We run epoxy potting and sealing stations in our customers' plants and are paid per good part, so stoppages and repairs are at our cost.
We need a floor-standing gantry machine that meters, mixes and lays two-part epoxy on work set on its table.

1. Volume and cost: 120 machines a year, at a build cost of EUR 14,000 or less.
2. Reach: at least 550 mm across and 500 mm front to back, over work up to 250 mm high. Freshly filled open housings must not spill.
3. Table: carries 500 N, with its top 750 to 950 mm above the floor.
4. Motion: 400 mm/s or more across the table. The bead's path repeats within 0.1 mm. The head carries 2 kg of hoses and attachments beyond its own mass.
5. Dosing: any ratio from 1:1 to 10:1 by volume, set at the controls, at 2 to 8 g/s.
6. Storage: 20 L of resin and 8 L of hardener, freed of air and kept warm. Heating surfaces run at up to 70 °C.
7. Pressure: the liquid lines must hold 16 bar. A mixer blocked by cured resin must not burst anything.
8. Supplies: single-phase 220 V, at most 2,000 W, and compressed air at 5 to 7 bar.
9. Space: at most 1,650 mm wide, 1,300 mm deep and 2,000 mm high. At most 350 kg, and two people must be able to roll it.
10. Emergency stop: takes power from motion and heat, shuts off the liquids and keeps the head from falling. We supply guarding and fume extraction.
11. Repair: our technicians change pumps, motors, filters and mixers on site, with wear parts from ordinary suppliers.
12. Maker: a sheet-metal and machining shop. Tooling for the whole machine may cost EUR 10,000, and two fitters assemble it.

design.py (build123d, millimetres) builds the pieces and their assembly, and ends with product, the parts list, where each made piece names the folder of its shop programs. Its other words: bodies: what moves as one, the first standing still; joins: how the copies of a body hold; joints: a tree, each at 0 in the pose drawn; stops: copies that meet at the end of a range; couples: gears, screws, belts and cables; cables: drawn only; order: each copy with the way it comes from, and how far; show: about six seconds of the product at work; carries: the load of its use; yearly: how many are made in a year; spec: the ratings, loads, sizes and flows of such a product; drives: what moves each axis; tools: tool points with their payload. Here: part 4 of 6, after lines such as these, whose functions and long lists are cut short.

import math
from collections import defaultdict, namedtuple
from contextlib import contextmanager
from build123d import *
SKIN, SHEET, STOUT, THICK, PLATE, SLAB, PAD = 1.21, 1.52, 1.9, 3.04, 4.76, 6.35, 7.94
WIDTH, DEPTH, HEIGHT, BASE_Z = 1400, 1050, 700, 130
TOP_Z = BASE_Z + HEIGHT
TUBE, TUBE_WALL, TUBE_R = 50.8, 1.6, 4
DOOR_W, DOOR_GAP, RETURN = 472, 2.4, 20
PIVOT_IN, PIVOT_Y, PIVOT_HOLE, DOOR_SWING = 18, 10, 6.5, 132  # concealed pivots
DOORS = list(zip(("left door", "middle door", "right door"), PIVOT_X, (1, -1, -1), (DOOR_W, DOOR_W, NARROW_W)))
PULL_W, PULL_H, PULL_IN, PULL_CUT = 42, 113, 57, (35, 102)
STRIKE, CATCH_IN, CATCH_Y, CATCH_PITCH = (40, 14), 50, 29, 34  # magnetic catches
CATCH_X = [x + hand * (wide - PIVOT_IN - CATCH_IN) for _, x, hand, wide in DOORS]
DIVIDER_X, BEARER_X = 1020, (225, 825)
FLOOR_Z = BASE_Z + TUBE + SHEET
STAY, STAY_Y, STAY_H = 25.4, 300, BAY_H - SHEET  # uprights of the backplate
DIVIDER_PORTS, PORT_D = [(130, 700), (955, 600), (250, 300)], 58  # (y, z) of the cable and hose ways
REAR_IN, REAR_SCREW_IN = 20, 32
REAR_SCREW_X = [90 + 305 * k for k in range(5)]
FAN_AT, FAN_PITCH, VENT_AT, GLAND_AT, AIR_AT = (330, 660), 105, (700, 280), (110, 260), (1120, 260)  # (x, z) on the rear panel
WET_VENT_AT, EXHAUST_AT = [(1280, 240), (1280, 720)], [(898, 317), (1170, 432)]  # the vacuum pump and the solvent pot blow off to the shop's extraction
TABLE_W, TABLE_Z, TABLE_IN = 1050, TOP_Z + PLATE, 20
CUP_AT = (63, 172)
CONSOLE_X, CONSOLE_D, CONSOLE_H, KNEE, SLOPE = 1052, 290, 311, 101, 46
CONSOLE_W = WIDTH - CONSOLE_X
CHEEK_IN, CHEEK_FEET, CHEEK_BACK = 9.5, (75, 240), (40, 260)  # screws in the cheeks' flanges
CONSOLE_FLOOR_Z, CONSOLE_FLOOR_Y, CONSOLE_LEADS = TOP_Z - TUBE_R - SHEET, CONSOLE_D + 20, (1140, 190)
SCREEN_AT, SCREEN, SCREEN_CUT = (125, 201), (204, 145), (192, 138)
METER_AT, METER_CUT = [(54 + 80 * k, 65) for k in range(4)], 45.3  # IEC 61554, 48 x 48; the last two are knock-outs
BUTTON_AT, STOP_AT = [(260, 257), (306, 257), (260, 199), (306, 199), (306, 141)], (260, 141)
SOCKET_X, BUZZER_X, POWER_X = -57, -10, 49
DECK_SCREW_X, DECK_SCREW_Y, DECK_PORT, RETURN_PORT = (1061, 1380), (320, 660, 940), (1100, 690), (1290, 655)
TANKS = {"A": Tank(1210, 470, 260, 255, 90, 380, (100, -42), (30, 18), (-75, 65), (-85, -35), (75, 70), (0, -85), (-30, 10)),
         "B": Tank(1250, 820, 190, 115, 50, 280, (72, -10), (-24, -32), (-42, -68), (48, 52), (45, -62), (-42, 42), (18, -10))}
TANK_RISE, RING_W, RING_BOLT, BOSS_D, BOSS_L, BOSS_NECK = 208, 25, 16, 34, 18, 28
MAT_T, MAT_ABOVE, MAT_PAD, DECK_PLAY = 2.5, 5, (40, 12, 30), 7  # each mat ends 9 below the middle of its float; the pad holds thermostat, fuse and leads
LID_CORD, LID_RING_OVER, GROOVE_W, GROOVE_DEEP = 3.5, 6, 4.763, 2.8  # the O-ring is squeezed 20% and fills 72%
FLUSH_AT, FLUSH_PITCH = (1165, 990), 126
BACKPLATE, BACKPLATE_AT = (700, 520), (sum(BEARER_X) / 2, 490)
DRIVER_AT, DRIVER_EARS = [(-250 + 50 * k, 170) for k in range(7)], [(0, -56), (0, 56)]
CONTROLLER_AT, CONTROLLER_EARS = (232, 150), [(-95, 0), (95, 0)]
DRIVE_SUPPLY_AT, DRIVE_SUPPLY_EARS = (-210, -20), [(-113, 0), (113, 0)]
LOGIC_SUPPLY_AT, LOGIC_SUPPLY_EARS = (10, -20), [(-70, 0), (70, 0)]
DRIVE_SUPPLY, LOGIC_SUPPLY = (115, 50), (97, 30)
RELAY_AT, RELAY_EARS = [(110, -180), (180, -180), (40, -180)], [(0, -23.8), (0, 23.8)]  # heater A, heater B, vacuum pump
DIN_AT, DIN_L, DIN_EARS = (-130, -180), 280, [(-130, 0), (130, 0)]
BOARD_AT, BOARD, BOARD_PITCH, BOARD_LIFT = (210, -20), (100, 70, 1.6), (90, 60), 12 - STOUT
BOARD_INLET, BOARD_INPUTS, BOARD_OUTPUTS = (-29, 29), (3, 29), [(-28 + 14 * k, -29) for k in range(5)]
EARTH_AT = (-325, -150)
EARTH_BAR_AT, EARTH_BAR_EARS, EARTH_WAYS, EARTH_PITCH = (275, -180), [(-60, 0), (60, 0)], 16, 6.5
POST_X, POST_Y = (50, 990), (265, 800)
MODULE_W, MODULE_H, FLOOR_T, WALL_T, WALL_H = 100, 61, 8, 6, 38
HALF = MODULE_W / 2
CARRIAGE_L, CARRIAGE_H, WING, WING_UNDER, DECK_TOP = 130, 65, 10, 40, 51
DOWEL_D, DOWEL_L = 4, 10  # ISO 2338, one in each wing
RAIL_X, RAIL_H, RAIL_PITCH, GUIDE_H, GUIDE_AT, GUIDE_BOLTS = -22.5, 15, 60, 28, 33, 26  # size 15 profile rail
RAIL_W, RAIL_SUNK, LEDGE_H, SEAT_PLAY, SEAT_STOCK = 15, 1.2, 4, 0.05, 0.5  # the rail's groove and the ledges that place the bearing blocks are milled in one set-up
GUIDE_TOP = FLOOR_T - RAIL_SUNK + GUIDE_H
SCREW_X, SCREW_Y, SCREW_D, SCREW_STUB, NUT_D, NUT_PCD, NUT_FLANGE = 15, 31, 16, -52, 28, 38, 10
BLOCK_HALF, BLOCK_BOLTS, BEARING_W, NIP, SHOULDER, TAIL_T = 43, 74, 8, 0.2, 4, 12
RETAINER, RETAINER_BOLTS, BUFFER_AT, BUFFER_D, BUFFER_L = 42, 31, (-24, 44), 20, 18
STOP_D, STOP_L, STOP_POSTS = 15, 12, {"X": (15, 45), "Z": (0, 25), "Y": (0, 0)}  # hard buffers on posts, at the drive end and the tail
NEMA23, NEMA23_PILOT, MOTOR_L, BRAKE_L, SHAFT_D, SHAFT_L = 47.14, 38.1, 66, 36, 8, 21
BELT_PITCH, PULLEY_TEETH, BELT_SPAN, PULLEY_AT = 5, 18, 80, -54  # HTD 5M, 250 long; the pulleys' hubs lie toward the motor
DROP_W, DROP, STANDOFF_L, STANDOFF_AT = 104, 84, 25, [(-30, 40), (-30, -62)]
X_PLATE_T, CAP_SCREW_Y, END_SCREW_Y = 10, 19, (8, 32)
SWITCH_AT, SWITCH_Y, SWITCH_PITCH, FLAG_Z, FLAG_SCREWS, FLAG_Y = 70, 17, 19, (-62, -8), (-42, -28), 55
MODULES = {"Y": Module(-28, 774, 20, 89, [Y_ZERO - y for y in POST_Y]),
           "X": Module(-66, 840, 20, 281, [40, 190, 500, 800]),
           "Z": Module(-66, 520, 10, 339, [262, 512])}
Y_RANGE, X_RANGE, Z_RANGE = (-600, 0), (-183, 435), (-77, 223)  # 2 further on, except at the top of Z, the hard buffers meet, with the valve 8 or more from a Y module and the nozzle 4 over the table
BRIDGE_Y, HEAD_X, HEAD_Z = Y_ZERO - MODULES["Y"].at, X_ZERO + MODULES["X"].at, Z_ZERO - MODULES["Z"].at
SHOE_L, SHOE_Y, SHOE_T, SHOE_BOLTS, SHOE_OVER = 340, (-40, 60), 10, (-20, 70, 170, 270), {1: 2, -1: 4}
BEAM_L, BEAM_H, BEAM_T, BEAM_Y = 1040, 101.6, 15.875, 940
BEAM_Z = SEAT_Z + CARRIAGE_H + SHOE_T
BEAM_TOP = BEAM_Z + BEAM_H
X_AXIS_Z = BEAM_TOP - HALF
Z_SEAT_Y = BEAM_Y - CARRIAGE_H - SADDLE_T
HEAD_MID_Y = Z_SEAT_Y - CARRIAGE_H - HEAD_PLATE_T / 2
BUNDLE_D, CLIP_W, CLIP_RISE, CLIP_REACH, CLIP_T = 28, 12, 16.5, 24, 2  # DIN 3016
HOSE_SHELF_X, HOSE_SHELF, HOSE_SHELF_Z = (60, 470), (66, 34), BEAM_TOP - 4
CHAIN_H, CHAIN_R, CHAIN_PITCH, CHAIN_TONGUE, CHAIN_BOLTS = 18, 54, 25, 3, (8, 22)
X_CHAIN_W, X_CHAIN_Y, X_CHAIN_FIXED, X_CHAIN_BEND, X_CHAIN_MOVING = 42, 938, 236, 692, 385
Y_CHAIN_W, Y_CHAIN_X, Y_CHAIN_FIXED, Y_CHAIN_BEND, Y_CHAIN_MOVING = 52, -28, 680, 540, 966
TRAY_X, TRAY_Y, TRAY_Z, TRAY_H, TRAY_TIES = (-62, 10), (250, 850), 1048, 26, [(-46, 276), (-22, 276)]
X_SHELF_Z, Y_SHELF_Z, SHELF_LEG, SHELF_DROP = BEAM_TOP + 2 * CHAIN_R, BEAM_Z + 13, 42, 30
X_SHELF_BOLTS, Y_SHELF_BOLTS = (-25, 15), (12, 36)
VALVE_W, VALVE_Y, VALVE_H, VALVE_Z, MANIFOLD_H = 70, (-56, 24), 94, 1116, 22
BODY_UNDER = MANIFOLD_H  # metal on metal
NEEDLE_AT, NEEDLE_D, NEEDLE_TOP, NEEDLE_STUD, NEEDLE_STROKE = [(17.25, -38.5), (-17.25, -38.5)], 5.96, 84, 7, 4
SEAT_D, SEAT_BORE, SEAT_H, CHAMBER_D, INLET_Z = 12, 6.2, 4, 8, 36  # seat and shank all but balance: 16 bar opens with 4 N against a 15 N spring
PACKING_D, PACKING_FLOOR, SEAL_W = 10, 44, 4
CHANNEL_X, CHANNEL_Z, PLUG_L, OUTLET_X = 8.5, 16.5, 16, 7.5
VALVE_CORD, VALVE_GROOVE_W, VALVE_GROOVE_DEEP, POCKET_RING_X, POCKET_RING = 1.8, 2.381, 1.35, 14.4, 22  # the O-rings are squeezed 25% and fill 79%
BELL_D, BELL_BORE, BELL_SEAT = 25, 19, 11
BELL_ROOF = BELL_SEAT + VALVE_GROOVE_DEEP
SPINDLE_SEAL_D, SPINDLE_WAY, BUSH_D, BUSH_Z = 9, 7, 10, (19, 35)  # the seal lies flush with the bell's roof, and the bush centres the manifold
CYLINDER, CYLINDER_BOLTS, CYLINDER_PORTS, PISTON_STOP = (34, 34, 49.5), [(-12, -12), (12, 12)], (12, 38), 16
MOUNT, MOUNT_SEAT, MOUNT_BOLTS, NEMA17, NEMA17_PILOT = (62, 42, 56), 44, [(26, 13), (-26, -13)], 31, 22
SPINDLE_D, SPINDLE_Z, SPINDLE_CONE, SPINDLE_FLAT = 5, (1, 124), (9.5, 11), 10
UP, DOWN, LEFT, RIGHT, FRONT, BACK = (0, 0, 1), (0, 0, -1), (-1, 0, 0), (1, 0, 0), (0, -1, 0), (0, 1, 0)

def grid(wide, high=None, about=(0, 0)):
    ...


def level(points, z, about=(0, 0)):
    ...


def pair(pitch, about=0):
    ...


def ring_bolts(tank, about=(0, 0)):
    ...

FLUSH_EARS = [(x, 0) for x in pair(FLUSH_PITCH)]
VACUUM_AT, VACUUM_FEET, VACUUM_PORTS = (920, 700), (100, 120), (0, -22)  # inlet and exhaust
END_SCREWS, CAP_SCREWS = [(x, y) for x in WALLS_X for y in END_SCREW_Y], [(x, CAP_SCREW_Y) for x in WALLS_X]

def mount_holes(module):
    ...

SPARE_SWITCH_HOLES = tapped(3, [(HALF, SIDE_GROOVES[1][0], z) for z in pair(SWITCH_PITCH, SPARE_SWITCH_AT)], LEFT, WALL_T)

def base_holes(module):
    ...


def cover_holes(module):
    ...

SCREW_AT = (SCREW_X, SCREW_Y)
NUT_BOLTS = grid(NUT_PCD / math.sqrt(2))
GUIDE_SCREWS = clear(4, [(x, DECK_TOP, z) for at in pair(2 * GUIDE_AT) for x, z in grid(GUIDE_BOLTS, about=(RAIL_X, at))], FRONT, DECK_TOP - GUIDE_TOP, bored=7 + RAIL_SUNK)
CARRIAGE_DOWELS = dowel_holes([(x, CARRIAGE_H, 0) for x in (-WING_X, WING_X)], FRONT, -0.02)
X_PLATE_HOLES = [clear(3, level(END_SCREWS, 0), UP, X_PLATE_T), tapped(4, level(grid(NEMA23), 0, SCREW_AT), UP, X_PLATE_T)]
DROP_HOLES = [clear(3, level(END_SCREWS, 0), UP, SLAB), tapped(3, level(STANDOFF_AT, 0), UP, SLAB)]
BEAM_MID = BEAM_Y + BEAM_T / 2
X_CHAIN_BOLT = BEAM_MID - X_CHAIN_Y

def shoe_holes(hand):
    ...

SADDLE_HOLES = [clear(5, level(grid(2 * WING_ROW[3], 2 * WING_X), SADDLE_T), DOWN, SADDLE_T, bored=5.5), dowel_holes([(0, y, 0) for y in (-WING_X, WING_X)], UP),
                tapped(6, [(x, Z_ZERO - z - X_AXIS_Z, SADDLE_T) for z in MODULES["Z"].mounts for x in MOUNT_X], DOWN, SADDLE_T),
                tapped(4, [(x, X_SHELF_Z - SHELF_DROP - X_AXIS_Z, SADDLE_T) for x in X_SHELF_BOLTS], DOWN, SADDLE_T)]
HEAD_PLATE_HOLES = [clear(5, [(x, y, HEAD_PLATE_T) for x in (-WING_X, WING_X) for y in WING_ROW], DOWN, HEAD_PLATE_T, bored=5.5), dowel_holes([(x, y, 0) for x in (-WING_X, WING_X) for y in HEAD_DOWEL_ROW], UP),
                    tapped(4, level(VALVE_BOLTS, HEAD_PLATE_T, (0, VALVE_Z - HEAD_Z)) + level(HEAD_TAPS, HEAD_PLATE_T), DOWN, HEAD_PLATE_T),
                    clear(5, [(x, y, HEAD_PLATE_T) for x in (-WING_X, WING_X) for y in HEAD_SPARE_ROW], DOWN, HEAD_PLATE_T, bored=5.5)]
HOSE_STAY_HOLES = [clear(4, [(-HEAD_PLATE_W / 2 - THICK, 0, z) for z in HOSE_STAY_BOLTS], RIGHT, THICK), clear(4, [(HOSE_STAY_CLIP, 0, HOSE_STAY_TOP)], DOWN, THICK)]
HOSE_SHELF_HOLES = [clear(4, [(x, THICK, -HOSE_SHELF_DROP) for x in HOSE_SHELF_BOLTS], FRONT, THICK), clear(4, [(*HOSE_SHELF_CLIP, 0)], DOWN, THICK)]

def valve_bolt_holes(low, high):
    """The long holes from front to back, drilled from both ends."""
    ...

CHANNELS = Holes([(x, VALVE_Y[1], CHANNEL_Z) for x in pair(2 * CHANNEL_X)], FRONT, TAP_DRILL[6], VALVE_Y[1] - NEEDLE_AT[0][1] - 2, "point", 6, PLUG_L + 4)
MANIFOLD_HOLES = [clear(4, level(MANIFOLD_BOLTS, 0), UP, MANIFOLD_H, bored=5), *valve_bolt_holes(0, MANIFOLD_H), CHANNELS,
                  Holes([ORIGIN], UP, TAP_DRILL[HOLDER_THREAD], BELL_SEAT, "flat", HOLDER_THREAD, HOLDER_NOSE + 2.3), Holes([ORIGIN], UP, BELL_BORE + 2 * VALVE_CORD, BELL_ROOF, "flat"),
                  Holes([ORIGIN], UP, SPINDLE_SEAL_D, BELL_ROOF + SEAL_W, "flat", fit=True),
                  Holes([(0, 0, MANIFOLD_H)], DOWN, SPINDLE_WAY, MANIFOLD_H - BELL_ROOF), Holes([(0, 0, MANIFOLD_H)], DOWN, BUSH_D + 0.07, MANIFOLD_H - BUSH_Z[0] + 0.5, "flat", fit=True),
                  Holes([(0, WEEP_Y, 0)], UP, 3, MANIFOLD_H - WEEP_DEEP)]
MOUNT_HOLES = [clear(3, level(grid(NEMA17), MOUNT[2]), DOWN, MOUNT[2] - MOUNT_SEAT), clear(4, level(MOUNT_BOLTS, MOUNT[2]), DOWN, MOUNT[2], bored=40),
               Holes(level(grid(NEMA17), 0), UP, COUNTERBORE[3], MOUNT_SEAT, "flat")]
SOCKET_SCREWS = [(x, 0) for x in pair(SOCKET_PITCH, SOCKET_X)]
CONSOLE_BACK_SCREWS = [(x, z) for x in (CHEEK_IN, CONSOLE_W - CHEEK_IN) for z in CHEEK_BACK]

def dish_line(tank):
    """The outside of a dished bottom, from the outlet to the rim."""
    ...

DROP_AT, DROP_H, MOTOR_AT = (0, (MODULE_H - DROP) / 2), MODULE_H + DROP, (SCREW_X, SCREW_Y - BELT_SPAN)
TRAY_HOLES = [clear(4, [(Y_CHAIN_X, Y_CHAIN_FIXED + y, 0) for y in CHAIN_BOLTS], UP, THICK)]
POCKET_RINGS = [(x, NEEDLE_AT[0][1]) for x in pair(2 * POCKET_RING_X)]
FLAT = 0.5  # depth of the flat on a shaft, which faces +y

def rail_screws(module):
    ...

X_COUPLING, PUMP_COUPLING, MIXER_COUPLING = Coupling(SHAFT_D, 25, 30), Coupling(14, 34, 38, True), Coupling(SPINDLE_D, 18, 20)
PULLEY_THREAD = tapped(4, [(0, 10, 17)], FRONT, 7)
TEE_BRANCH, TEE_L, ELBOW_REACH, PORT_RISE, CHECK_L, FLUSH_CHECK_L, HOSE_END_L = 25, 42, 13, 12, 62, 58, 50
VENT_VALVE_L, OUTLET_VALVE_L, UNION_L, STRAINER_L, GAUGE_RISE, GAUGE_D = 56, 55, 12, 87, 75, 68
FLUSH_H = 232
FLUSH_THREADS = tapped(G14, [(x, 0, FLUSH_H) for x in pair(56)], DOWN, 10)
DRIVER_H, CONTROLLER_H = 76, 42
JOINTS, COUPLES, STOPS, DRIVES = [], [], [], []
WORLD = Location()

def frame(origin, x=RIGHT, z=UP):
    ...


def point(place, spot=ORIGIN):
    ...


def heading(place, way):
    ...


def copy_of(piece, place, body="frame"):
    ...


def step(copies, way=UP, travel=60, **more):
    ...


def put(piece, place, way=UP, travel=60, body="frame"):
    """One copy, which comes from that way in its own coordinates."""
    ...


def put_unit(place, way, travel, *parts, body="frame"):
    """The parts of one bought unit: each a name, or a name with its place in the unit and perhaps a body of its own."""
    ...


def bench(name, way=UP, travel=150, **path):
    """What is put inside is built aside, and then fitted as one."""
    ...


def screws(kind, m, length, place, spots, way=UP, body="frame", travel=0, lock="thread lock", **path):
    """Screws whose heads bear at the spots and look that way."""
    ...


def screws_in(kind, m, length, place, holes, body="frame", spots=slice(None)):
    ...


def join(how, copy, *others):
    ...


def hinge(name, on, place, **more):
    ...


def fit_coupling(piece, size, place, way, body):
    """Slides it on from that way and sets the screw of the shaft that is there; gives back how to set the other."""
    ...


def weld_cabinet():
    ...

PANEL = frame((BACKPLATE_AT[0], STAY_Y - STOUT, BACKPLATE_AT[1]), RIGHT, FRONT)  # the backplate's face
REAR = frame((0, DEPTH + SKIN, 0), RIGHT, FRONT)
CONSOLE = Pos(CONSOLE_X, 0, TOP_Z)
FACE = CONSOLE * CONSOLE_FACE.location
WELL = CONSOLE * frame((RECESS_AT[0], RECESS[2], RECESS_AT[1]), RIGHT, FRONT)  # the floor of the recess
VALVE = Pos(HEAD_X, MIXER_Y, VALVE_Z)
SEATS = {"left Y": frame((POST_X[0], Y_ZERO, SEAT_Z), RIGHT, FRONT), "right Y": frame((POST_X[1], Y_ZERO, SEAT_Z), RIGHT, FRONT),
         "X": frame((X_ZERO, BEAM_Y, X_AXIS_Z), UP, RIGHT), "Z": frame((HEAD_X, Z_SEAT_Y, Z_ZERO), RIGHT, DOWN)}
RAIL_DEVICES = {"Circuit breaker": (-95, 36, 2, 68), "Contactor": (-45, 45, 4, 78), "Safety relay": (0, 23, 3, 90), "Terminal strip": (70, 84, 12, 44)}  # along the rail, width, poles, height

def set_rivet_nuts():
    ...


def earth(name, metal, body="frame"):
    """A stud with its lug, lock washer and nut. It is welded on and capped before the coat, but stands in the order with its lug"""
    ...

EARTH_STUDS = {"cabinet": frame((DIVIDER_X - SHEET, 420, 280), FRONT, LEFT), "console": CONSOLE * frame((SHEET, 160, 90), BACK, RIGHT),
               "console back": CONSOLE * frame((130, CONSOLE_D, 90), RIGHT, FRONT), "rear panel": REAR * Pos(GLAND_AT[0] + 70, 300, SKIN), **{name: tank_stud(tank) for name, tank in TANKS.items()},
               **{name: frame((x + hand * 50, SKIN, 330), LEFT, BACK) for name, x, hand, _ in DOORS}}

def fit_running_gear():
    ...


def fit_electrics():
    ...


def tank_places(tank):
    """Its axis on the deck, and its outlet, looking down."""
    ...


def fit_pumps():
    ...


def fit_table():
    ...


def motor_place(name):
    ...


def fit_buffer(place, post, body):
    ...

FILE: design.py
def fit_module(name, fixed, moving, sense):
    """Builds a module on the bench and mounts it. sense: 1 if its joint counts toward the tail."""
    axis, seat = name[-1], SEATS[name]
    module, spindle = MODULES[axis], f"{name} screw"
    line, carriage, drive = seat * Pos(*SCREW_AT), seat * Pos(0, 0, module.at), motor_place(name)
    holes, guide, end = base_holes(module), seat * Pos(RAIL_X, FLOOR_T - RAIL_SUNK), module.tail + TAIL_T
    with bench(f"{name} module", heading(seat, BACK)):
        put(f"{axis} module base", seat, body=fixed)
        put(f"{axis} guide rail", guide, BACK, body=fixed)
        screws_in("Cap", 4, 16, guide, rail_screws(module), fixed)
        for z in pair(2 * GUIDE_AT, module.at):
            put(f"{axis} guide block", guide * Pos(0, 0, z), UP, end - z + 40, moving)
        slide = put("Carriage", carriage, BACK, body=moving)
        if name != "right Y":
            dowels = [copy_of("Dowel pin", carriage * frame(spot, RIGHT, BACK) * Pos(0, 0, -DOWEL_L / 2), moving) for spot in CARRIAGE_DOWELS.spots]
            join("press", slide, *step(dowels, heading(seat, BACK)))
        screws_in("Cap", 4, 12, carriage, GUIDE_SCREWS, moving)
        with bench(f"{name} fixed bearing", heading(seat, BACK), 60):
            put("Fixed bearing block", seat, body=fixed)
            for z in (-BEARING_W, -2 * BEARING_W):
                put_unit(line * Pos(0, 0, z), DOWN, 30, ("Thrust bearing outer ring", WORLD, fixed), ("Thrust bearing inner ring", WORLD, spindle))
            put("Bearing retainer", line * Pos(0, 0, -2 * BEARING_W - THICK), DOWN, body=fixed)
            screws("Cap", 4, 12, line, level(grid(RETAINER_BOLTS), -2 * BEARING_W - THICK), DOWN, fixed)
            fit_buffer(seat * Pos(*BUFFER_AT, SHOULDER), STOP_POSTS[axis][0], fixed)
        screws_in("Countersunk", 5, 16, seat, holes["blocks"], fixed, slice(2))
        flange = module.at + CARRIAGE_L / 2
        ball_screw = put_unit(line, UP, end + 70, (f"{axis} ball screw", WORLD, spindle), (f"{axis} ball nut", Pos(0, 0, flange), moving))
        screws("Button", 5, 20, line, level(NUT_BOLTS, flange + NUT_FLANGE), UP, moving)
        put("Bearing lock nut", line * Pos(0, 0, -3 * BEARING_W), DOWN, body=spindle)
        put_unit(line * Pos(0, 0, module.tail), UP, 30, ("Tail bearing outer ring", WORLD, fixed), ("Tail bearing inner ring", WORLD, spindle))
        put("Circlip", line * Pos(0, 0, module.tail + BEARING_W), body=spindle)
        with bench(f"{name} tail block", heading(seat, UP), 60):
            put("Tail bearing block", seat * Pos(0, 0, module.tail), body=fixed)
            fit_buffer(seat * frame((*BUFFER_AT, module.tail), RIGHT, DOWN), STOP_POSTS[axis][1], fixed)
        screws_in("Countersunk", 5, 16, seat, holes["blocks"], fixed, slice(2, 4))
        hinge(spindle, fixed, line)
        COUPLES.append({"follows": spindle, "drive": axis.lower(), "ratio": -sense * 360 / module.lead, "between": ball_screw, "unit": True})
        if axis != "Y":
            set_other = fit_coupling("X coupling", X_COUPLING, line * Pos(0, 0, SCREW_STUB - 1.5), DOWN, spindle)
            plate = seat * Pos(0, 0, module.start - X_PLATE_T)
            put("X motor plate", plate, DOWN, body=fixed)
            screws_in("Cap", 3, 16, plate, X_PLATE_HOLES[0], fixed)
            if axis == "Z":  # its brake holds the screw with no belt between
                parts = "Z motor", ("Z motor shaft", WORLD, spindle), ("Z motor brake", Pos(0, 0, -MOTOR_L)), ("Z motor encoder", Pos(0, 0, -MOTOR_L - BRAKE_L) * Rot(0, 0, 180))
            else:
                parts = "Axis motor", ("Axis motor shaft", WORLD, spindle), ("Axis motor encoder", Pos(0, 0, -MOTOR_L))
            motor = put_unit(drive, DOWN, 60, *parts, body=fixed)
            screws("Cap", 4, 12, drive, level(grid(NEMA23), -5), DOWN, fixed)
            set_other()
        else:
            motor = fit_belt_drive(name, fixed)
        put("Home switch", seat * Pos(HALF, SWITCH_Y, SWITCH_AT), RIGHT, body=fixed)
        screws("Button", 3, 8, seat * Pos(3, 0, 0), holes["switch"].spots, RIGHT, fixed)
        put("Flag spacer", carriage * Pos(HALF, 0, 0), RIGHT, body=moving)
        put("Home flag", carriage * Pos(HALF + PAD, 0, 0), BACK, body=moving)
        screws("Button", 3, 16, carriage, [(HALF + PAD + STOUT, FLAG_Y, z) for z in FLAG_SCREWS], RIGHT, moving)
        if axis == "Y":
            screws_in("Button", 3, 6, seat, SPARE_SWITCH_HOLES, fixed)
    screws_in("Button" if axis == "Y" else "Countersunk", 6, 20 if axis == "X" else 16, seat, mount_holes(module), fixed)
    return motor[:2]


def close_module(name, fixed, way=BACK):
    """The cover is laid on, or slid in from the tail."""
    seat, module = SEATS[name], MODULES[name[-1]]
    end = module.tail + TAIL_T
    put(f"{name[-1]} module cover", seat, way, end - module.start + 10 if way == UP else 60, fixed)
    screws_in("Button", 4, 8, seat, cover_holes(module), fixed)
    put("End cap", seat * Pos(0, 0, end), body=fixed)
    screws("Button", 3, 8, seat, level(CAP_SCREWS, end + THICK), UP, fixed)


def fit_belt_drive(name, fixed):
    seat, drive, spindle, rotor = SEATS[name], motor_place(name), f"{name} screw", f"{name} rotor"
    plate = seat * Pos(0, 0, MODULES[name[-1]].start - SLAB)
    put("Motor drop plate", plate, DOWN, body=fixed)
    screws_in("Cap", 3, 12, plate, DROP_HOLES[0], fixed)
    motor = put_unit(drive, DOWN, 40, "Axis motor", ("Axis motor shaft", WORLD, rotor), ("Axis motor encoder", Pos(0, 0, -MOTOR_L)), body=fixed)
    screws("Cap", 4, 16, drive, level(grid(NEMA23), -5), DOWN, fixed)
    step([copy_of("Nut M4", drive * Pos(*spot), fixed) for spot in level(grid(NEMA23), SLAB)], heading(drive, UP))
    wheels = [seat * Pos(*at, PULLEY_AT) for at in (MOTOR_AT, SCREW_AT)]
    pulleys = []
    for wheel, body in zip(wheels, (rotor, spindle)):
        pulleys.append(put("Timing pulley", wheel, DOWN, body=body))
        screws("Set", 4, 6, wheel, [(0, SHAFT_D / 2 - FLAT + 6, PULLEY_THREAD.spots[0][2])], BACK, body)
    belt, = step([copy_of("Timing belt", wheels[1] * Pos(0, 0, 2), fixed)], in_place="wound")  # it is looped over both pulleys with the motor slid in
    step([copy_of("Cover standoff", plate * frame((*at, 0), RIGHT, DOWN), fixed) for at in STANDOFF_AT], heading(plate, DOWN))
    cover = plate * Pos(0, 0, -STANDOFF_L - SKIN)
    put("Belt cover", cover, DOWN, body=fixed)
    screws("Button", 3, 6, cover, level(STANDOFF_AT, 0), DOWN, fixed)
    hinge(rotor, fixed, seat * Pos(*MOTOR_AT, PULLEY_AT))
    COUPLES.append({"follows": rotor, "drive": spindle, "between": pulleys, "belt": belt})
    return motor


CHAIN_ENDS = {"X chain fixed end": ("bridge", Pos(X_CHAIN_FIXED, X_CHAIN_Y, BEAM_TOP)), "X chain moving end": ("saddle", Pos(X_CHAIN_MOVING, X_CHAIN_Y, X_SHELF_Z)),
              "Y chain fixed end": ("frame", frame((Y_CHAIN_X, Y_CHAIN_FIXED, TRAY_Z + THICK), FRONT)), "Y chain moving end": ("bridge", frame((Y_CHAIN_X, Y_CHAIN_MOVING, Y_SHELF_Z), FRONT))}
HOSE_CARRIERS = [("Hose shelf", "bridge", Pos(0, BEAM_Y + BEAM_T, HOSE_SHELF_Z), HOSE_SHELF_HOLES), ("Hose stay", "head", Pos(HEAD_X, HEAD_MID_Y, HEAD_Z), HOSE_STAY_HOLES)]
BUNDLE_CLIPS = [place * Pos(*holes[1].spots[0]) for *_, place, holes in HOSE_CARRIERS]

def fit_gantry():
    slides = (("y", "frame", "bridge", "left Y", BACK, Y_RANGE), ("x", "bridge", "saddle", "X", RIGHT, X_RANGE), ("z", "saddle", "head", "Z", UP, Z_RANGE))
    for name, on, moves, seat, axis, travel in slides:
        at = point(SEATS[seat], (RAIL_X, GUIDE_TOP, MODULES[seat[-1]].at))
        JOINTS.append({"name": name, "type": "slide", "on": on, "moves": moves, "at": at, "axis": axis, "range": travel})
    # A third of 1.5 N m through a 20 mm lead at 90% gives 140 N. The right Y motor adds as much again; only the left is listed
    DRIVES.append({"joint": "y", "by": fit_module("left Y", "frame", "bridge", -1), "rated": 140, "peak": 420, "speed": 500})
    close_module("left Y", "frame")
    fit_module("right Y", "frame", "bridge", -1)
    shoes = [(piece, Pos(x, BRIDGE_Y, BEAM_Z - SHOE_T), shoe_holes(hand)) for piece, x, hand in zip(("Left bridge shoe", "Right bridge shoe"), POST_X, (1, -1))]
    with bench("beam"):
        put("Beam", Pos(0, BEAM_MID, BEAM_Z + BEAM_H / 2), body="bridge")
        for piece, place, holes in shoes:
            put(piece, place, DOWN, body="bridge")
            screws_in("Countersunk", 6, 20, place, holes[1], "bridge")
    for piece, place, holes in shoes:
        screws_in("Cap", 5, 16, place, holes[0], "bridge")
    close_module("right Y", "frame", UP)  # first the bridge is run to each end, which sets this module parallel, and its screws are tightened there
    DRIVES.append({"joint": "x", "by": fit_module("X", "bridge", "saddle", 1), "rated": 140, "peak": 420, "speed": 500})
    close_module("X", "bridge")
    saddle = frame((HEAD_X, BEAM_Y - CARRIAGE_H, X_AXIS_Z), RIGHT, FRONT)
    put("Saddle plate", saddle, body="saddle")
    screws_in("Cap", 5, 16, saddle, SADDLE_HOLES[0], "saddle")
    x_shelf, y_shelf = Pos(HEAD_X, BEAM_Y - CARRIAGE_H, X_SHELF_Z), Pos(0, BEAM_Y + BEAM_T, Y_SHELF_Z)
    put("X chain bracket", x_shelf, BACK, 20, "saddle")
    screws("Button", 4, 12, x_shelf, [(x, PLATE, -SHELF_DROP) for x in X_SHELF_BOLTS], BACK, "saddle")
    put("Y chain bracket", y_shelf, BACK, body="bridge")
    screws("Button", 4, 12, y_shelf, [(x, PLATE, SHELF_DROP) for x in Y_SHELF_BOLTS], BACK, "bridge")
    for piece, (body, place) in CHAIN_ENDS.items():
        put(piece, place, FRONT if piece == "Y chain moving end" else UP, body=body)
        screws("Button", 4, 10 if "fixed" in piece else 8, place, [(-x, X_CHAIN_BOLT if piece[0] == "X" else 0, CHAIN_TONGUE) for x in CHAIN_BOLTS], UP, body)
    step([copy_of("Nut M4", frame((x, y, TRAY_Z), RIGHT, DOWN)) for x, y, _ in TRAY_HOLES[0].spots], DOWN)
    DRIVES.append({"joint": "z", "by": fit_module("Z", "saddle", "head", -1), "rated": 280, "peak": 840, "speed": 180, "brake": True})
    close_module("Z", "saddle")
    head = frame((HEAD_X, Z_SEAT_Y - CARRIAGE_H, HEAD_Z), RIGHT, FRONT)
    put("Head plate", head, body="head")
    screws_in("Cap", 5, 16, head, HEAD_PLATE_HOLES[0], "head")
    for (piece, body, place, holes), clip in zip(HOSE_CARRIERS, BUNDLE_CLIPS):
        put(piece, place, tuple(-Vector(holes[0].way)), 30, body)
        screws_in("Button", 4, 10, place, holes[0], body)
        put("Bundle clip", clip, body=body)
        screws("Button", 4, 10, clip, [(0, 0, CLIP_T)], UP, body)
        put("Nut M4", clip * frame((0, 0, -THICK), RIGHT, DOWN), UP, 20, body)


INLETS = [VALVE * Pos(hand * VALVE_W / 2, NEEDLE_AT[0][1], INLET_Z) * Rot(0, 0, turn) for hand, turn in ((1, 0), (-1, 180))]
AIR_PORTS = [VALVE * frame((x, y - CYLINDER[1] / 2, VALVE_H + z), RIGHT, FRONT) * Rot(0, 0, lean)
             for (x, y), leans in zip(NEEDLE_AT, ((-35, -30), (-30, 0))) for z, lean in zip(CYLINDER_PORTS, leans)]
MIXER_MOTOR = VALVE * Pos(0, 0, VALVE_H + MOUNT[2]) * Rot(0, 180, 0)


def fit_valve():
    head, top = "head", VALVE * Pos(0, 0, VALVE_H)
    with bench("valve", FRONT):
        body = put("Valve body", VALVE, body=head)
        join("press", put("Spindle bush", VALVE * Pos(0, 0, BUSH_Z[0]), DOWN, body=head), body)
        for name, at in zip("AB", NEEDLE_AT):
            line, needle = VALVE * Pos(*at), f"needle {name}"
            seat = join("press", put("Valve seat", line * frame((0, 0, BODY_UNDER + SEAT_H), RIGHT, DOWN), body=head), body)
            put("Needle seal", line * Pos(0, 0, PACKING_FLOOR), body=head)
            put("Needle gland", line, body=head)
            cylinder = put_unit(top * Pos(*at), UP, 60, "Air cylinder barrel", ("Air cylinder piston", WORLD, needle), body=head)
            screws("Cap", 4, 60, top, level(CYLINDER_BOLTS, CYLINDER[2], at), UP, head)
            poppet = put("Valve needle", line, DOWN, 80, needle)
            JOINTS.append({"name": needle, "type": "slide", "on": head, "moves": needle, "at": point(top, (*at, 0)), "axis": DOWN, "range": [0, NEEDLE_STROKE]})
            STOPS.append({"joint": needle, "at": 0, "between": [poppet, seat]})
            STOPS.append({"joint": needle, "at": NEEDLE_STROKE, "between": cylinder})
            DRIVES.append({"joint": needle, "by": cylinder, "rated": 115, "peak": 135, "speed": 50})
        with bench("manifold", DOWN):
            manifold = put("Manifold", VALVE, body=head)
            screws("Set", 6, PLUG_L, VALVE * Pos(0, -2, 0), CHANNELS.spots, BACK, head)  # they plug the channels, set in anaerobic sealant
            join("press", put("Spindle seal", VALVE * Pos(0, 0, BELL_ROOF), DOWN, body=head), manifold)
            step([copy_of("Pocket O-ring", VALVE * Pos(*at, MANIFOLD_H - VALVE_GROOVE_DEEP / 2), head) for at in POCKET_RINGS])
        screws_in("Cap", 4, 25, VALVE, MANIFOLD_HOLES[0], head)
        with bench("mixer drive", UP, 150):
            motor = put_unit(MIXER_MOTOR, DOWN, 60, "Mixer motor stator", ("Mixer motor shaft", WORLD, "mixer"), "Mixer motor end bells", body=head)
            set_other = fit_coupling("Mixer coupling", MIXER_COUPLING, VALVE * Pos(0, 0, SPINDLE_Z[1] + 1), DOWN, "mixer")
            put("Mixer spindle", VALVE, DOWN, body="mixer")
            set_other()
            put("Mixer motor mount", top, DOWN, 160, head)
            screws("Cap", 3, 16, top, level(grid(NEMA17), MOUNT_SEAT), DOWN, head)
        screws_in("Cap", 4, 25, top, MOUNT_HOLES[1], head)
        for inlet in INLETS:
            put("Inlet tee", inlet, RIGHT, body=head)
            put("Flush elbow", inlet * Pos(TEE_L + ELBOW_REACH, 0, 0), RIGHT, body=head)
            put("Check valve", inlet * Pos(TEE_BRANCH, 0, PORT_RISE), body=head)
            put("Flush check valve", inlet * Pos(TEE_L + ELBOW_REACH, 0, PORT_RISE), body=head)
            put("Hose end", inlet * Pos(TEE_BRANCH, 0, PORT_RISE + CHECK_L), body=head)
        step([copy_of("Air elbow", port, head) for port in AIR_PORTS], FRONT)
        put("Bell O-ring", VALVE * Pos(0, 0, BELL_SEAT + VALVE_GROOVE_DEEP / 2), DOWN, 30, head)
        put("Mixer rotor", VALVE, DOWN, 30, "mixer")
        with bench("nozzle", DOWN, 180):  # in service it is changed with the head raised by 100
            put("Mixer holder", VALVE, body=head)
            put("Mixer tube", VALVE, UP, 220, head)
    screws_in("Cap", 4, 80, VALVE, valve_bolt_holes(0, VALVE_H)[0], head)
    hinge("mixer", head, VALVE)
    DRIVES.append({"joint": "mixer", "by": motor[:2], "rated": 0.15, "peak": 0.5, "speed": 11400})


LID_Z = TANK_RISE + SLAB  # above the deck
VACUUM_BEND = (DECK_PORT[0] + 60, DECK_PORT[1])  # where the vacuum tubes part for their lids


def lid_fitting(tank, spot, port):
    """Its mouth looks toward that place on the deck."""
    at = Vector(tank.x + spot[0], tank.y + spot[1])
    return frame(at + Vector(0, 0, TABLE_Z + LID_Z), (Vector(port) - at).cross(Vector(UP)))


def fit_tanks():
    for name, tank in TANKS.items():
        deck, outlet = tank_places(tank)
        bottom, lid = deck * Pos(0, 0, -tank.sunk - dish_line(tank)[-1][1]), deck * Pos(0, 0, LID_Z)
        with bench(f"tank {name}", UP, 480):  # TIG welded
            dish = put(f"Tank {name} bottom", bottom)
            join("weld", put("Outlet boss", bottom, DOWN), dish)
            shell = join("weld", put(f"Tank {name} shell", deck * Pos(0, 0, -tank.sunk)), dish)
            ring = join("weld", put(f"Tank {name} ring", deck, UP, TANK_RISE + 10), shell)
            join("weld", put(f"Tank {name} rim", deck * Pos(0, 0, TANK_RISE - PAD)), shell)
            earth(name, ring)
            join("glue", put(f"Tank {name} heater", deck * Pos(0, 0, MAT_ABOVE - tank.sunk), DOWN, 220), shell)
            put("Outlet valve", outlet, UP, 20)  # all pipe threads are set in anaerobic sealant
        screws("Cap", 6, 12, deck, level(ring_bolts(tank), -PLATE), DOWN, travel=320)
        put(f"Tank {name} O-ring", deck * Pos(0, 0, TANK_RISE - GROOVE_DEEP / 2))
        with bench(f"lid {name}", UP, 420):
            plate = put(f"Tank {name} lid", lid * Pos(0, 0, -SLAB))
            join("weld", plate, put("Filler neck", lid * Pos(*tank.filler)), put("Lid handle", lid * Pos(*tank.handle)))
            put("Filler cap", lid * Pos(*tank.filler), UP, 20)
            put(f"Tank {name} float switch", lid * Pos(*tank.level, -SLAB), DOWN)
            put("Vacuum valve", lid_fitting(tank, tank.vacuum, VACUUM_BEND))
            put("Return elbow", lid_fitting(tank, tank.spill, RETURN_PORT))
            dial = frame((0, 0, GAUGE_RISE), RIGHT, FRONT)
            put_unit(lid * Pos(*tank.gauge), UP, 30, "Gauge case", ("Gauge dial", dial), ("Gauge pointer", dial))
            put("Vent valve", lid * Pos(*tank.dryer))
            put_unit(lid * Pos(*tank.dryer, VENT_VALVE_L), UP, 30, "Dryer caps", ("Dryer column", Pos(0, 0, 54)), "Dryer nipple")
        step([copy_of("Star knob", lid * Pos(*at)) for at in ring_bolts(tank)], UP, 20)
    flush = Pos(*FLUSH_AT, TABLE_Z)
    put_unit(flush, UP, 60, "Flush tank", ("Flush tank relief knob", Pos(0, 0, FLUSH_H + 35.5)))
    screws("Button", 5, 10, flush, level(FLUSH_EARS, 3))
    step([copy_of("Vacuum elbow", flush * Pos(*spot) * Rot(0, 0, 180)) for spot in FLUSH_THREADS.spots])


def fit_console():
    def button(place, nut, *parts):
        put_unit(place, UP, 70, *parts)
        put(nut, place * frame((0, 0, -SHEET), RIGHT, DOWN), UP, 50)

    with bench("console"):  # TIG welded and ground
        shell = put("Console shell", CONSOLE)
        join("weld", put("Console recess", WELL * Pos(0, 0, -SHEET), DOWN), shell)
        join("weld", put("Left console cheek", CONSOLE, LEFT), shell)
        join("weld", put("Right console cheek", CONSOLE * Pos(CONSOLE_W, 0, 0), RIGHT), shell)
    for x, inward in ((CHEEK_IN, 40), (CONSOLE_W - CHEEK_IN, -40)):
        screws("Button", 5, 12, CONSOLE, [(x, y, SHEET) for y in CHEEK_FEET], path=[(0, 0, 30), (inward, 0, 0), (0, CONSOLE_D, 0)])
    button(WELL * Pos(BUZZER_X, 0), "Panel nut M22", "Buzzer")
    button(WELL * Pos(POWER_X, 0), "Panel nut M22", "Power button body", "Power button cap")
    put("Pendant socket", WELL * Pos(SOCKET_X, 0))
    screws("Button", 3, 6, WELL, level(SOCKET_SCREWS, 1))
    step([copy_of("Nut M3", WELL * frame(spot, BACK, DOWN)) for spot in level(SOCKET_SCREWS, -SHEET)], BACK)
    earth("console", "Left console cheek-1")
    for at in BUTTON_AT:
        button(FACE * Pos(*at), "Panel nut M19", "Push button")
    button(FACE * Pos(*STOP_AT), "Panel nut M22", "Emergency stop body", "Emergency stop button")
    case = join("glue", *put_unit(FACE * Pos(*SCREEN_AT), UP, 60, "Touch screen case", ("Touch screen glass", Pos(0, 4, 5))))
    join("clamp", put("Touch screen clamp", FACE * Pos(*SCREEN_AT), DOWN, 45), case)
    for at in METER_AT[:2]:
        case = join("glue", *put_unit(FACE * Pos(*at), UP, 90, "Temperature controller case", ("Temperature controller window", Pos(0, 7, 7)), "Temperature controller keys"))
        join("clamp", put("Temperature controller clamp", FACE * Pos(*at), DOWN, 75), case)
    back = CONSOLE * frame((0, CONSOLE_D + SKIN, 0), RIGHT, FRONT)
    with bench("console back", path=[(0, 3, 0), (0, 0, 10), (0, 30, 0)]):
        earth("console back", put("Console back", back))
    step([copy_of("Tapping screw", back * frame((*at, 0), RIGHT, DOWN)) for at in CONSOLE_BACK_SCREWS], BACK, 12)


def close_cabinet():
    sill, lintel = BASE_Z + TUBE, TOP_Z - TUBE
    for (name, x, hand, wide), catch_x in zip(DOORS, CATCH_X):
        catch = put("Magnetic catch", Pos(catch_x, CATCH_Y, lintel), DOWN)
        step([copy_of("Catch screw", frame((u, CATCH_Y, lintel - 3), RIGHT, DOWN)) for u in pair(CATCH_PITCH, catch_x)], DOWN)
        put("Pivot washer", Pos(x, PIVOT_Y, sill))
        leaf = frame((x + hand * (wide / 2 - PIVOT_IN), 0, BASE_Z + HEIGHT / 2), (hand, 0, 0), BACK)
        with bench(name, FRONT):
            door = put("Wide door" if wide == DOOR_W else "Narrow door", leaf, body=name)
            strike = join("weld", put("Door strike", frame((catch_x, RETURN, lintel - DOOR_GAP - SKIN - STRIKE[1] / 2), RIGHT, FRONT), DOWN, body=name), door)
            for z, way in ((sill + DOOR_GAP + SKIN, UP), (lintel - DOOR_GAP - SKIN, DOWN)):
                join("weld", put("Door pivot plate", frame((x, PIVOT_Y, z), RIGHT, way), body=name), door)
            earth(name, door, name)
            pull = "Locking door pull" if name == "right door" else "Door pull"
            join("snap", put_unit(leaf * Pos(wide / 2 - PULL_IN, 0), DOWN, 40, pull, f"{pull} ends", body=name)[1], door)
        put("Pivot washer", Pos(x, PIVOT_Y, sill + DOOR_GAP + SKIN + THICK), UP, 260)
        put("Pivot screw", Pos(x, PIVOT_Y, sill), UP, 260)
        put("Pivot screw", frame((x, PIVOT_Y, lintel), RIGHT, DOWN), UP, 260)
        hinge(name, "frame", frame((x, PIVOT_Y, sill), RIGHT, (0, 0, -hand)), range=[0, DOOR_SWING])
        STOPS.append({"joint": name, "at": 0, "between": [strike, catch]})
    with bench("rear panel", BACK):
        earth("rear panel", put("Rear panel", REAR))
        put_unit(REAR * Pos(*FAN_AT, SKIN), UP, 40, "Fan frame", "Fan rotor")
        screws("Button", 4, 8, REAR, level(grid(FAN_PITCH), 0, FAN_AT), DOWN)
        for piece, at in (("Mains gland", GLAND_AT), ("Air inlet", AIR_AT), *(("Exhaust outlet", at) for at in EXHAUST_AT)):
            put(piece, REAR * frame((*at, 0), RIGHT, DOWN))
            put("Lock nut M20", REAR * Pos(*at, SKIN))
    screws("Button", 5, 12, REAR, [(x, z, 0) for x in REAR_SCREW_X for z in (BASE_Z + REAR_SCREW_IN, TOP_Z - REAR_SCREW_IN)], DOWN)


for stage in (weld_cabinet, set_rivet_nuts, fit_running_gear, fit_electrics, fit_pumps, fit_table, fit_gantry, fit_valve, fit_console, fit_tanks, close_cabinet):
    stage()
join("rests", put("Drip cup", Pos(*CUP_AT, TABLE_Z), FRONT), "Table-1")
join("rests", put("Purge cup", Pos(*CUP_AT, TABLE_Z + 1), UP, 100), "Drip cup-1")


# ---------------------------------------------------------------- cables and hoses
# A way is a list of corners; a body's name among them says what carries the corners that follow.
CABLES = []
SHEATH, GREY_SHEATH, EARTH_WIRE, BLUE_TUBE, WHITE_TUBE, BRAID = "black rubber", "grey plastic", "#6f9a1e plastic", "#12369c plastic", "#d6d6d2 plastic", "#8d8d88 plastic"


def corners_of(way):
    body, found = "frame", []
    for item in way:
        if isinstance(item, str):
            body = item
        elif not found or (Vector(item) - found[-1][1]).length > 0.01:
            found.append((body, Vector(item)))
    return found


def cable(d, finish, *way, bend=0):
    """Runs straight from corner to corner, with bends of five diameters, or of the radius given, as far as the straights allow."""
    bodies, spots = zip(*corners_of(way))
    legs = [b - a for a, b in zip(spots, spots[1:])]
    ways = [leg.normalized() for leg in legs]
    tans = [0, *(math.tan(math.radians(a.get_angle(b)) / 2) for a, b in zip(ways, ways[1:])), 0]
    room = [(leg.length - 1) / (a + b + 1e-6) for leg, a, b in zip(legs, tans, tans[1:])]
    through = [(bodies[0], spots[0], ways[0])]
    for k in range(1, len(legs)):
        back = tans[k] * min(bend or 5 * d, room[k - 1], room[k])
        through += [(bodies[k], spots[k] - ways[k - 1] * back, ways[k - 1])] * (back > 0.5) + [(bodies[k], spots[k] + ways[k] * back, ways[k])]
    through.append((bodies[-1], spots[-1], ways[-1]))
    CABLES.append({"d": d, "finish": finish, "through": [[body, [round(v, 2) for v in at], [round(v, 4) for v in ahead]] for body, at, ahead in through]})


def lane(way, offset):
    """The way that runs beside the given one, starting at that offset from it."""
    bodies, spots = zip(*corners_of(way))
    ways = [(b - a).normalized() for a, b in zip(spots, spots[1:])]
    offset, found = Vector(offset), []
    for body, spot, before, after in zip(bodies, spots, [ways[0], *ways], [*ways, ways[-1]]):
        offset -= before * (offset.dot(before + after) / before.dot(before + after))
        found += [body, spot + offset]
    return found


def lead(place, spot, way, long):
    """The two corners of a straight end: its terminal, and a point so far out."""
    return [point(place, spot), point(place, Vector(spot) + Vector(way) * long)]


# Backplate: wires lie in four alleys between the rows of devices, and cross over in a gap beside the drivers.
ALLEYS, CROSSING, WIRE_PITCH = (238, 58, -116, -258), 84, 5
Terminal = namedtuple("Terminal", "x y z alley")
DRIVERS = dict(zip(("left Y", "X", "Z", "mixer", "right Y", "pump A", "pump B"), DRIVER_AT))
CONSOLE_PORT, HOSE_PORT, MOTOR_PORT = (Vector(DIVIDER_X, *at) for at in DIVIDER_PORTS)
LOFT_Z = TOP_Z - TUBE - 15  # leads cross the cabinet under its top tubes


def controller_pole(pole, side):
    return Terminal(CONTROLLER_AT[0] + 7.6 * (pole - 9.5), CONTROLLER_AT[1] + 50.5 * side, CONTROLLER_H + 5, side < 0)


def supply_pole(volts, pole):
    (x, y), wide, high = (DRIVE_SUPPLY_AT, *DRIVE_SUPPLY) if volts == 48 else (LOGIC_SUPPLY_AT, *LOGIC_SUPPLY)
    return Terminal(x + 9.5 * (pole - 3), y + 2.5 - wide / 2, high + 5, 2)


def rail_pole(device, pole, side):
    x, wide, poles, high = RAIL_DEVICES[device]
    return Terminal(DIN_AT[0] + x + (wide - 4) / poles * (pole - (poles - 1) / 2), DIN_AT[1] + 37.5 * side, high - 9.5, 2 + (side < 0))


def relay_pole(relay, pole, side):
    return Terminal(RELAY_AT[relay][0] + 14 * pole - 7, RELAY_AT[relay][1] + 18.5 * side, 25, 2 + (side < 0))


def earth_pole(way, side):
    return Terminal(EARTH_BAR_AT[0] + EARTH_PITCH * (way - (EARTH_WAYS - 1) / 2), EARTH_BAR_AT[1] + 5.5 * side, 8, 2 + (side < 0))


def board_pole(at):
    return Terminal(BOARD_AT[0] + at[0], BOARD_AT[1] + math.copysign(BOARD[1] / 2 - 1.5, at[1]), BOARD_LIFT + BOARD[2] + 3, 1 + (at[1] < 0))


def tail(terminal):
    """From a terminal out to the next free place in its alley."""
    x, y, z, alley = terminal
    return [Vector(point(PANEL, (x, y, z))), Vector(point(PANEL, (x, ALLEYS[alley] + WIRE_PITCH * (len(CABLES) % 5), z)))]


def patch(start, end, d=3, finish=GREY_SHEATH):
    first, last = tail(start), tail(end)
    x = BACKPLATE_AT[0] + CROSSING + WIRE_PITCH * (len(CABLES) % 7)
    if start.alley == end.alley:
        crossing = []
    else:
        x = next(u for u in (x, x + 30, x - 30, x + 60) if min(abs(u - first[1].X), abs(u - last[1].X)) > 8 * d)
        crossing = [(x, STAY_Y - 70 - 12 * abs(start.alley - end.alley), p.Z) for p in (first[1], last[1])]
    cable(d, finish, *first, *crossing, *reversed(last))


def over_the_top(terminal):
    """From the controller's upper row, over the backplate."""
    x, y, _ = start = tail(terminal)[0]
    return [start, (x, y, LOFT_Z), (min(x, BEARER_X[1] - 20), STAY_Y - 10, LOFT_Z), (min(x, BEARER_X[1] - 20), STAY_Y + 80, LOFT_Z)]


def from_driver(name, z):
    """Out of a driver's motor terminal, and up or down to that height."""
    plug, out = lead(PANEL, (DRIVERS[name][0] + 5, DRIVERS[name][1] - 20, DRIVER_H + 10), UP, 45)
    return [plug, out, (*out[:2], z)]


def through_port(port, slot):
    """Four places in a row, four rows; from the electrics to the wet bay."""
    at = port + Vector(0, 10 * (slot % 4) - 15, 10 * (slot // 4) - 15)
    return [at + Vector(-45, 0, 0), at + Vector(45, 0, 0)]


def into_console(slot):
    """Up through the console's floor, four places in a row."""
    at = Vector(*CONSOLE_LEADS, CONSOLE_FLOOR_Z) + Vector(8 * (slot // 4) - 16, 8 * (slot % 4) - 12, 0)
    return [at + Vector(0, 0, -70), at + Vector(0, 0, 30)]


def to_wet_bay(terminal, port, slot):
    start, alley = tail(terminal)
    return [start, alley, (BEARER_X[1] + 60, alley.Y - 25, alley.Z), *through_port(port, slot)]


def under_the_backplate(terminal):
    x, y, _ = start = tail(terminal)[0]
    return [start, (x, y, FLOOR_Z + 25), (x, STAY_Y + 100, FLOOR_Z + 25)]


def wire_backplate():
    x, z = GLAND_AT
    cable(9, SHEATH, *under_the_backplate(rail_pole("Circuit breaker", 0.5, -1)), (x, DEPTH - 130, z), (x, DEPTH - 12, z), (x, DEPTH + 20, z), (x, DEPTH + 70, z), (x, DEPTH + 70, 5), (x, DEPTH + 300, 5))
    cable(3, EARTH_WIRE, *under_the_backplate(earth_pole(0, -1)), (x, DEPTH - 130, z - 6), (x, DEPTH - 9, z - 6))
    patch(Terminal(EARTH_AT[0], EARTH_AT[1] - 20, 3, 3), earth_pole(1, -1), finish=EARTH_WIRE)
    patch(rail_pole("Circuit breaker", 0.5, 1), rail_pole("Terminal strip", 1.5, 1), 5)
    patch(rail_pole("Terminal strip", 2, -1), rail_pole("Contactor", 0.5, -1), 5)
    patch(rail_pole("Contactor", 1.5, 1), supply_pole(48, 1), 5)
    patch(rail_pole("Terminal strip", 4, 1), supply_pole(24, 1), 5)
    patch(rail_pole("Safety relay", 2, -1), rail_pole("Contactor", 3, -1))
    patch(rail_pole("Safety relay", 1, 1), controller_pole(1, -1))
    patch(supply_pole(24, 3.5), rail_pole("Safety relay", 0, 1))
    patch(rail_pole("Safety relay", 0.5, 1), board_pole(BOARD_INLET))
    patch(supply_pole(24, 5.5), controller_pole(0, -1))
    patch(controller_pole(2, -1), board_pole(BOARD_INPUTS), 4)
    for k, (x, y) in enumerate(DRIVER_AT):
        patch(supply_pole(48, 3 + k / 2), Terminal(x + 5, y - 40, DRIVER_H + 5, 1), 4, "#8c1d1d plastic")
        patch(controller_pole(19 - k, 1), Terminal(x + 5, y + 44.8, DRIVER_H + 5, 0))
    fan = lead(REAR, (FAN_AT[0] + 60, FAN_AT[1], 22), RIGHT, 30)
    cable(3, SHEATH, *over_the_top(controller_pole(6, 1)), (fan[1][0], DEPTH - 150, FAN_AT[1]), *reversed(fan))
    box_top = lead(Pos(*VACUUM_AT, FLOOR_Z), (0, -80, 122), FRONT, 80)
    cable(6, SHEATH, *under_the_backplate(rail_pole("Terminal strip", 10, -1)), *reversed(box_top))
    patch(controller_pole(4, -1), relay_pole(2, 0, -1))
    patch(rail_pole("Contactor", 3, 1), relay_pole(2, 0, 1), 4)
    patch(relay_pole(2, 1, 1), rail_pole("Terminal strip", 10, 1), 4)


def wire_earths():
    """From each stud to a way of its own on the earth bar"""
    def lug(name, long):
        return lead(EARTH_STUDS[name] * Pos(0, 0, 1), (0, -20, 3), FRONT, long)[::-1]

    ways = iter(range(2, EARTH_WAYS))
    below, above = (lambda: earth_pole(next(ways), -1)), (lambda: earth_pole(next(ways), 1))
    for name in ("cabinet", "rear panel"):
        cable(3, EARTH_WIRE, *under_the_backplate(below()), *lug(name, 40))
    for name, x, hand, _ in DOORS:
        start = under_the_backplate(below())[:2] if x < DIVIDER_X else [*to_wet_bay(above(), MOTOR_PORT, 8), (DIVIDER_X + 75, 150, 250)]
        cable(3, EARTH_WIRE, *start, (x + hand * 20, 90, FLOOR_Z + 15), (x + hand * 15, 45, 300), name, *lug(name, 60))
    for k, name in enumerate(("console", "console back")):
        cable(3, EARTH_WIRE, *to_wet_bay(above(), CONSOLE_PORT, 12.5 + k), *into_console(14 + k), *lug(name, 25))
    for k, name in enumerate(TANKS):
        x, y, end = DECK_PORT[0], DECK_PORT[1] + 20 * k - 10, lug(name, 20)
        cable(3, EARTH_WIRE, *to_wet_bay(above(), MOTOR_PORT, 13 + k), (x, 360, 480), (x, y, 540), (x, y, end[0][2] + 5), *end)
    for volts in (48, 24):
        patch(above(), supply_pole(volts, 2), finish=EARTH_WIRE)
    cable(3, EARTH_WIRE, *under_the_backplate(earth_pole(EARTH_WAYS - 1, -1)), *lead(Pos(*VACUUM_AT, FLOOR_Z), (-12, -80, 122), FRONT, 80)[::-1])


def wire_console():
    """Each lead rises through the grommet in the console's floor"""
    ends = [(controller_pole(6 + k, -1), FACE, (*at, -34), 3) for k, at in enumerate(BUTTON_AT)] + [
        (rail_pole("Safety relay", 2, 1), FACE, (*STOP_AT, -48), 4), (controller_pole(12, -1), FACE, (SCREEN_AT[0], SCREEN_AT[1] - 44, -38), 5),
        (controller_pole(14, -1), WELL, (SOCKET_X - 4, 0, -10), 4), (controller_pole(13, -1), WELL, (BUZZER_X, 0, -44), 3),
        (rail_pole("Terminal strip", 6, 1), WELL, (POWER_X, 0, -48), 5)]
    for k, (x, y) in enumerate(METER_AT[:2]):
        ends += [(rail_pole("Terminal strip", 8 + k, 1), FACE, (x - 20, y + 10, -70), 5), (relay_pole(k, 1, -1), FACE, (x + 12, y + 10, -70), 3)]
    for slot, (terminal, place, (x, y, z), d) in enumerate(ends):
        cable(d, GREY_SHEATH, *to_wet_bay(terminal, CONSOLE_PORT, slot), *into_console(slot), *reversed(lead(place, (x + 4, y, z), DOWN, 35)))
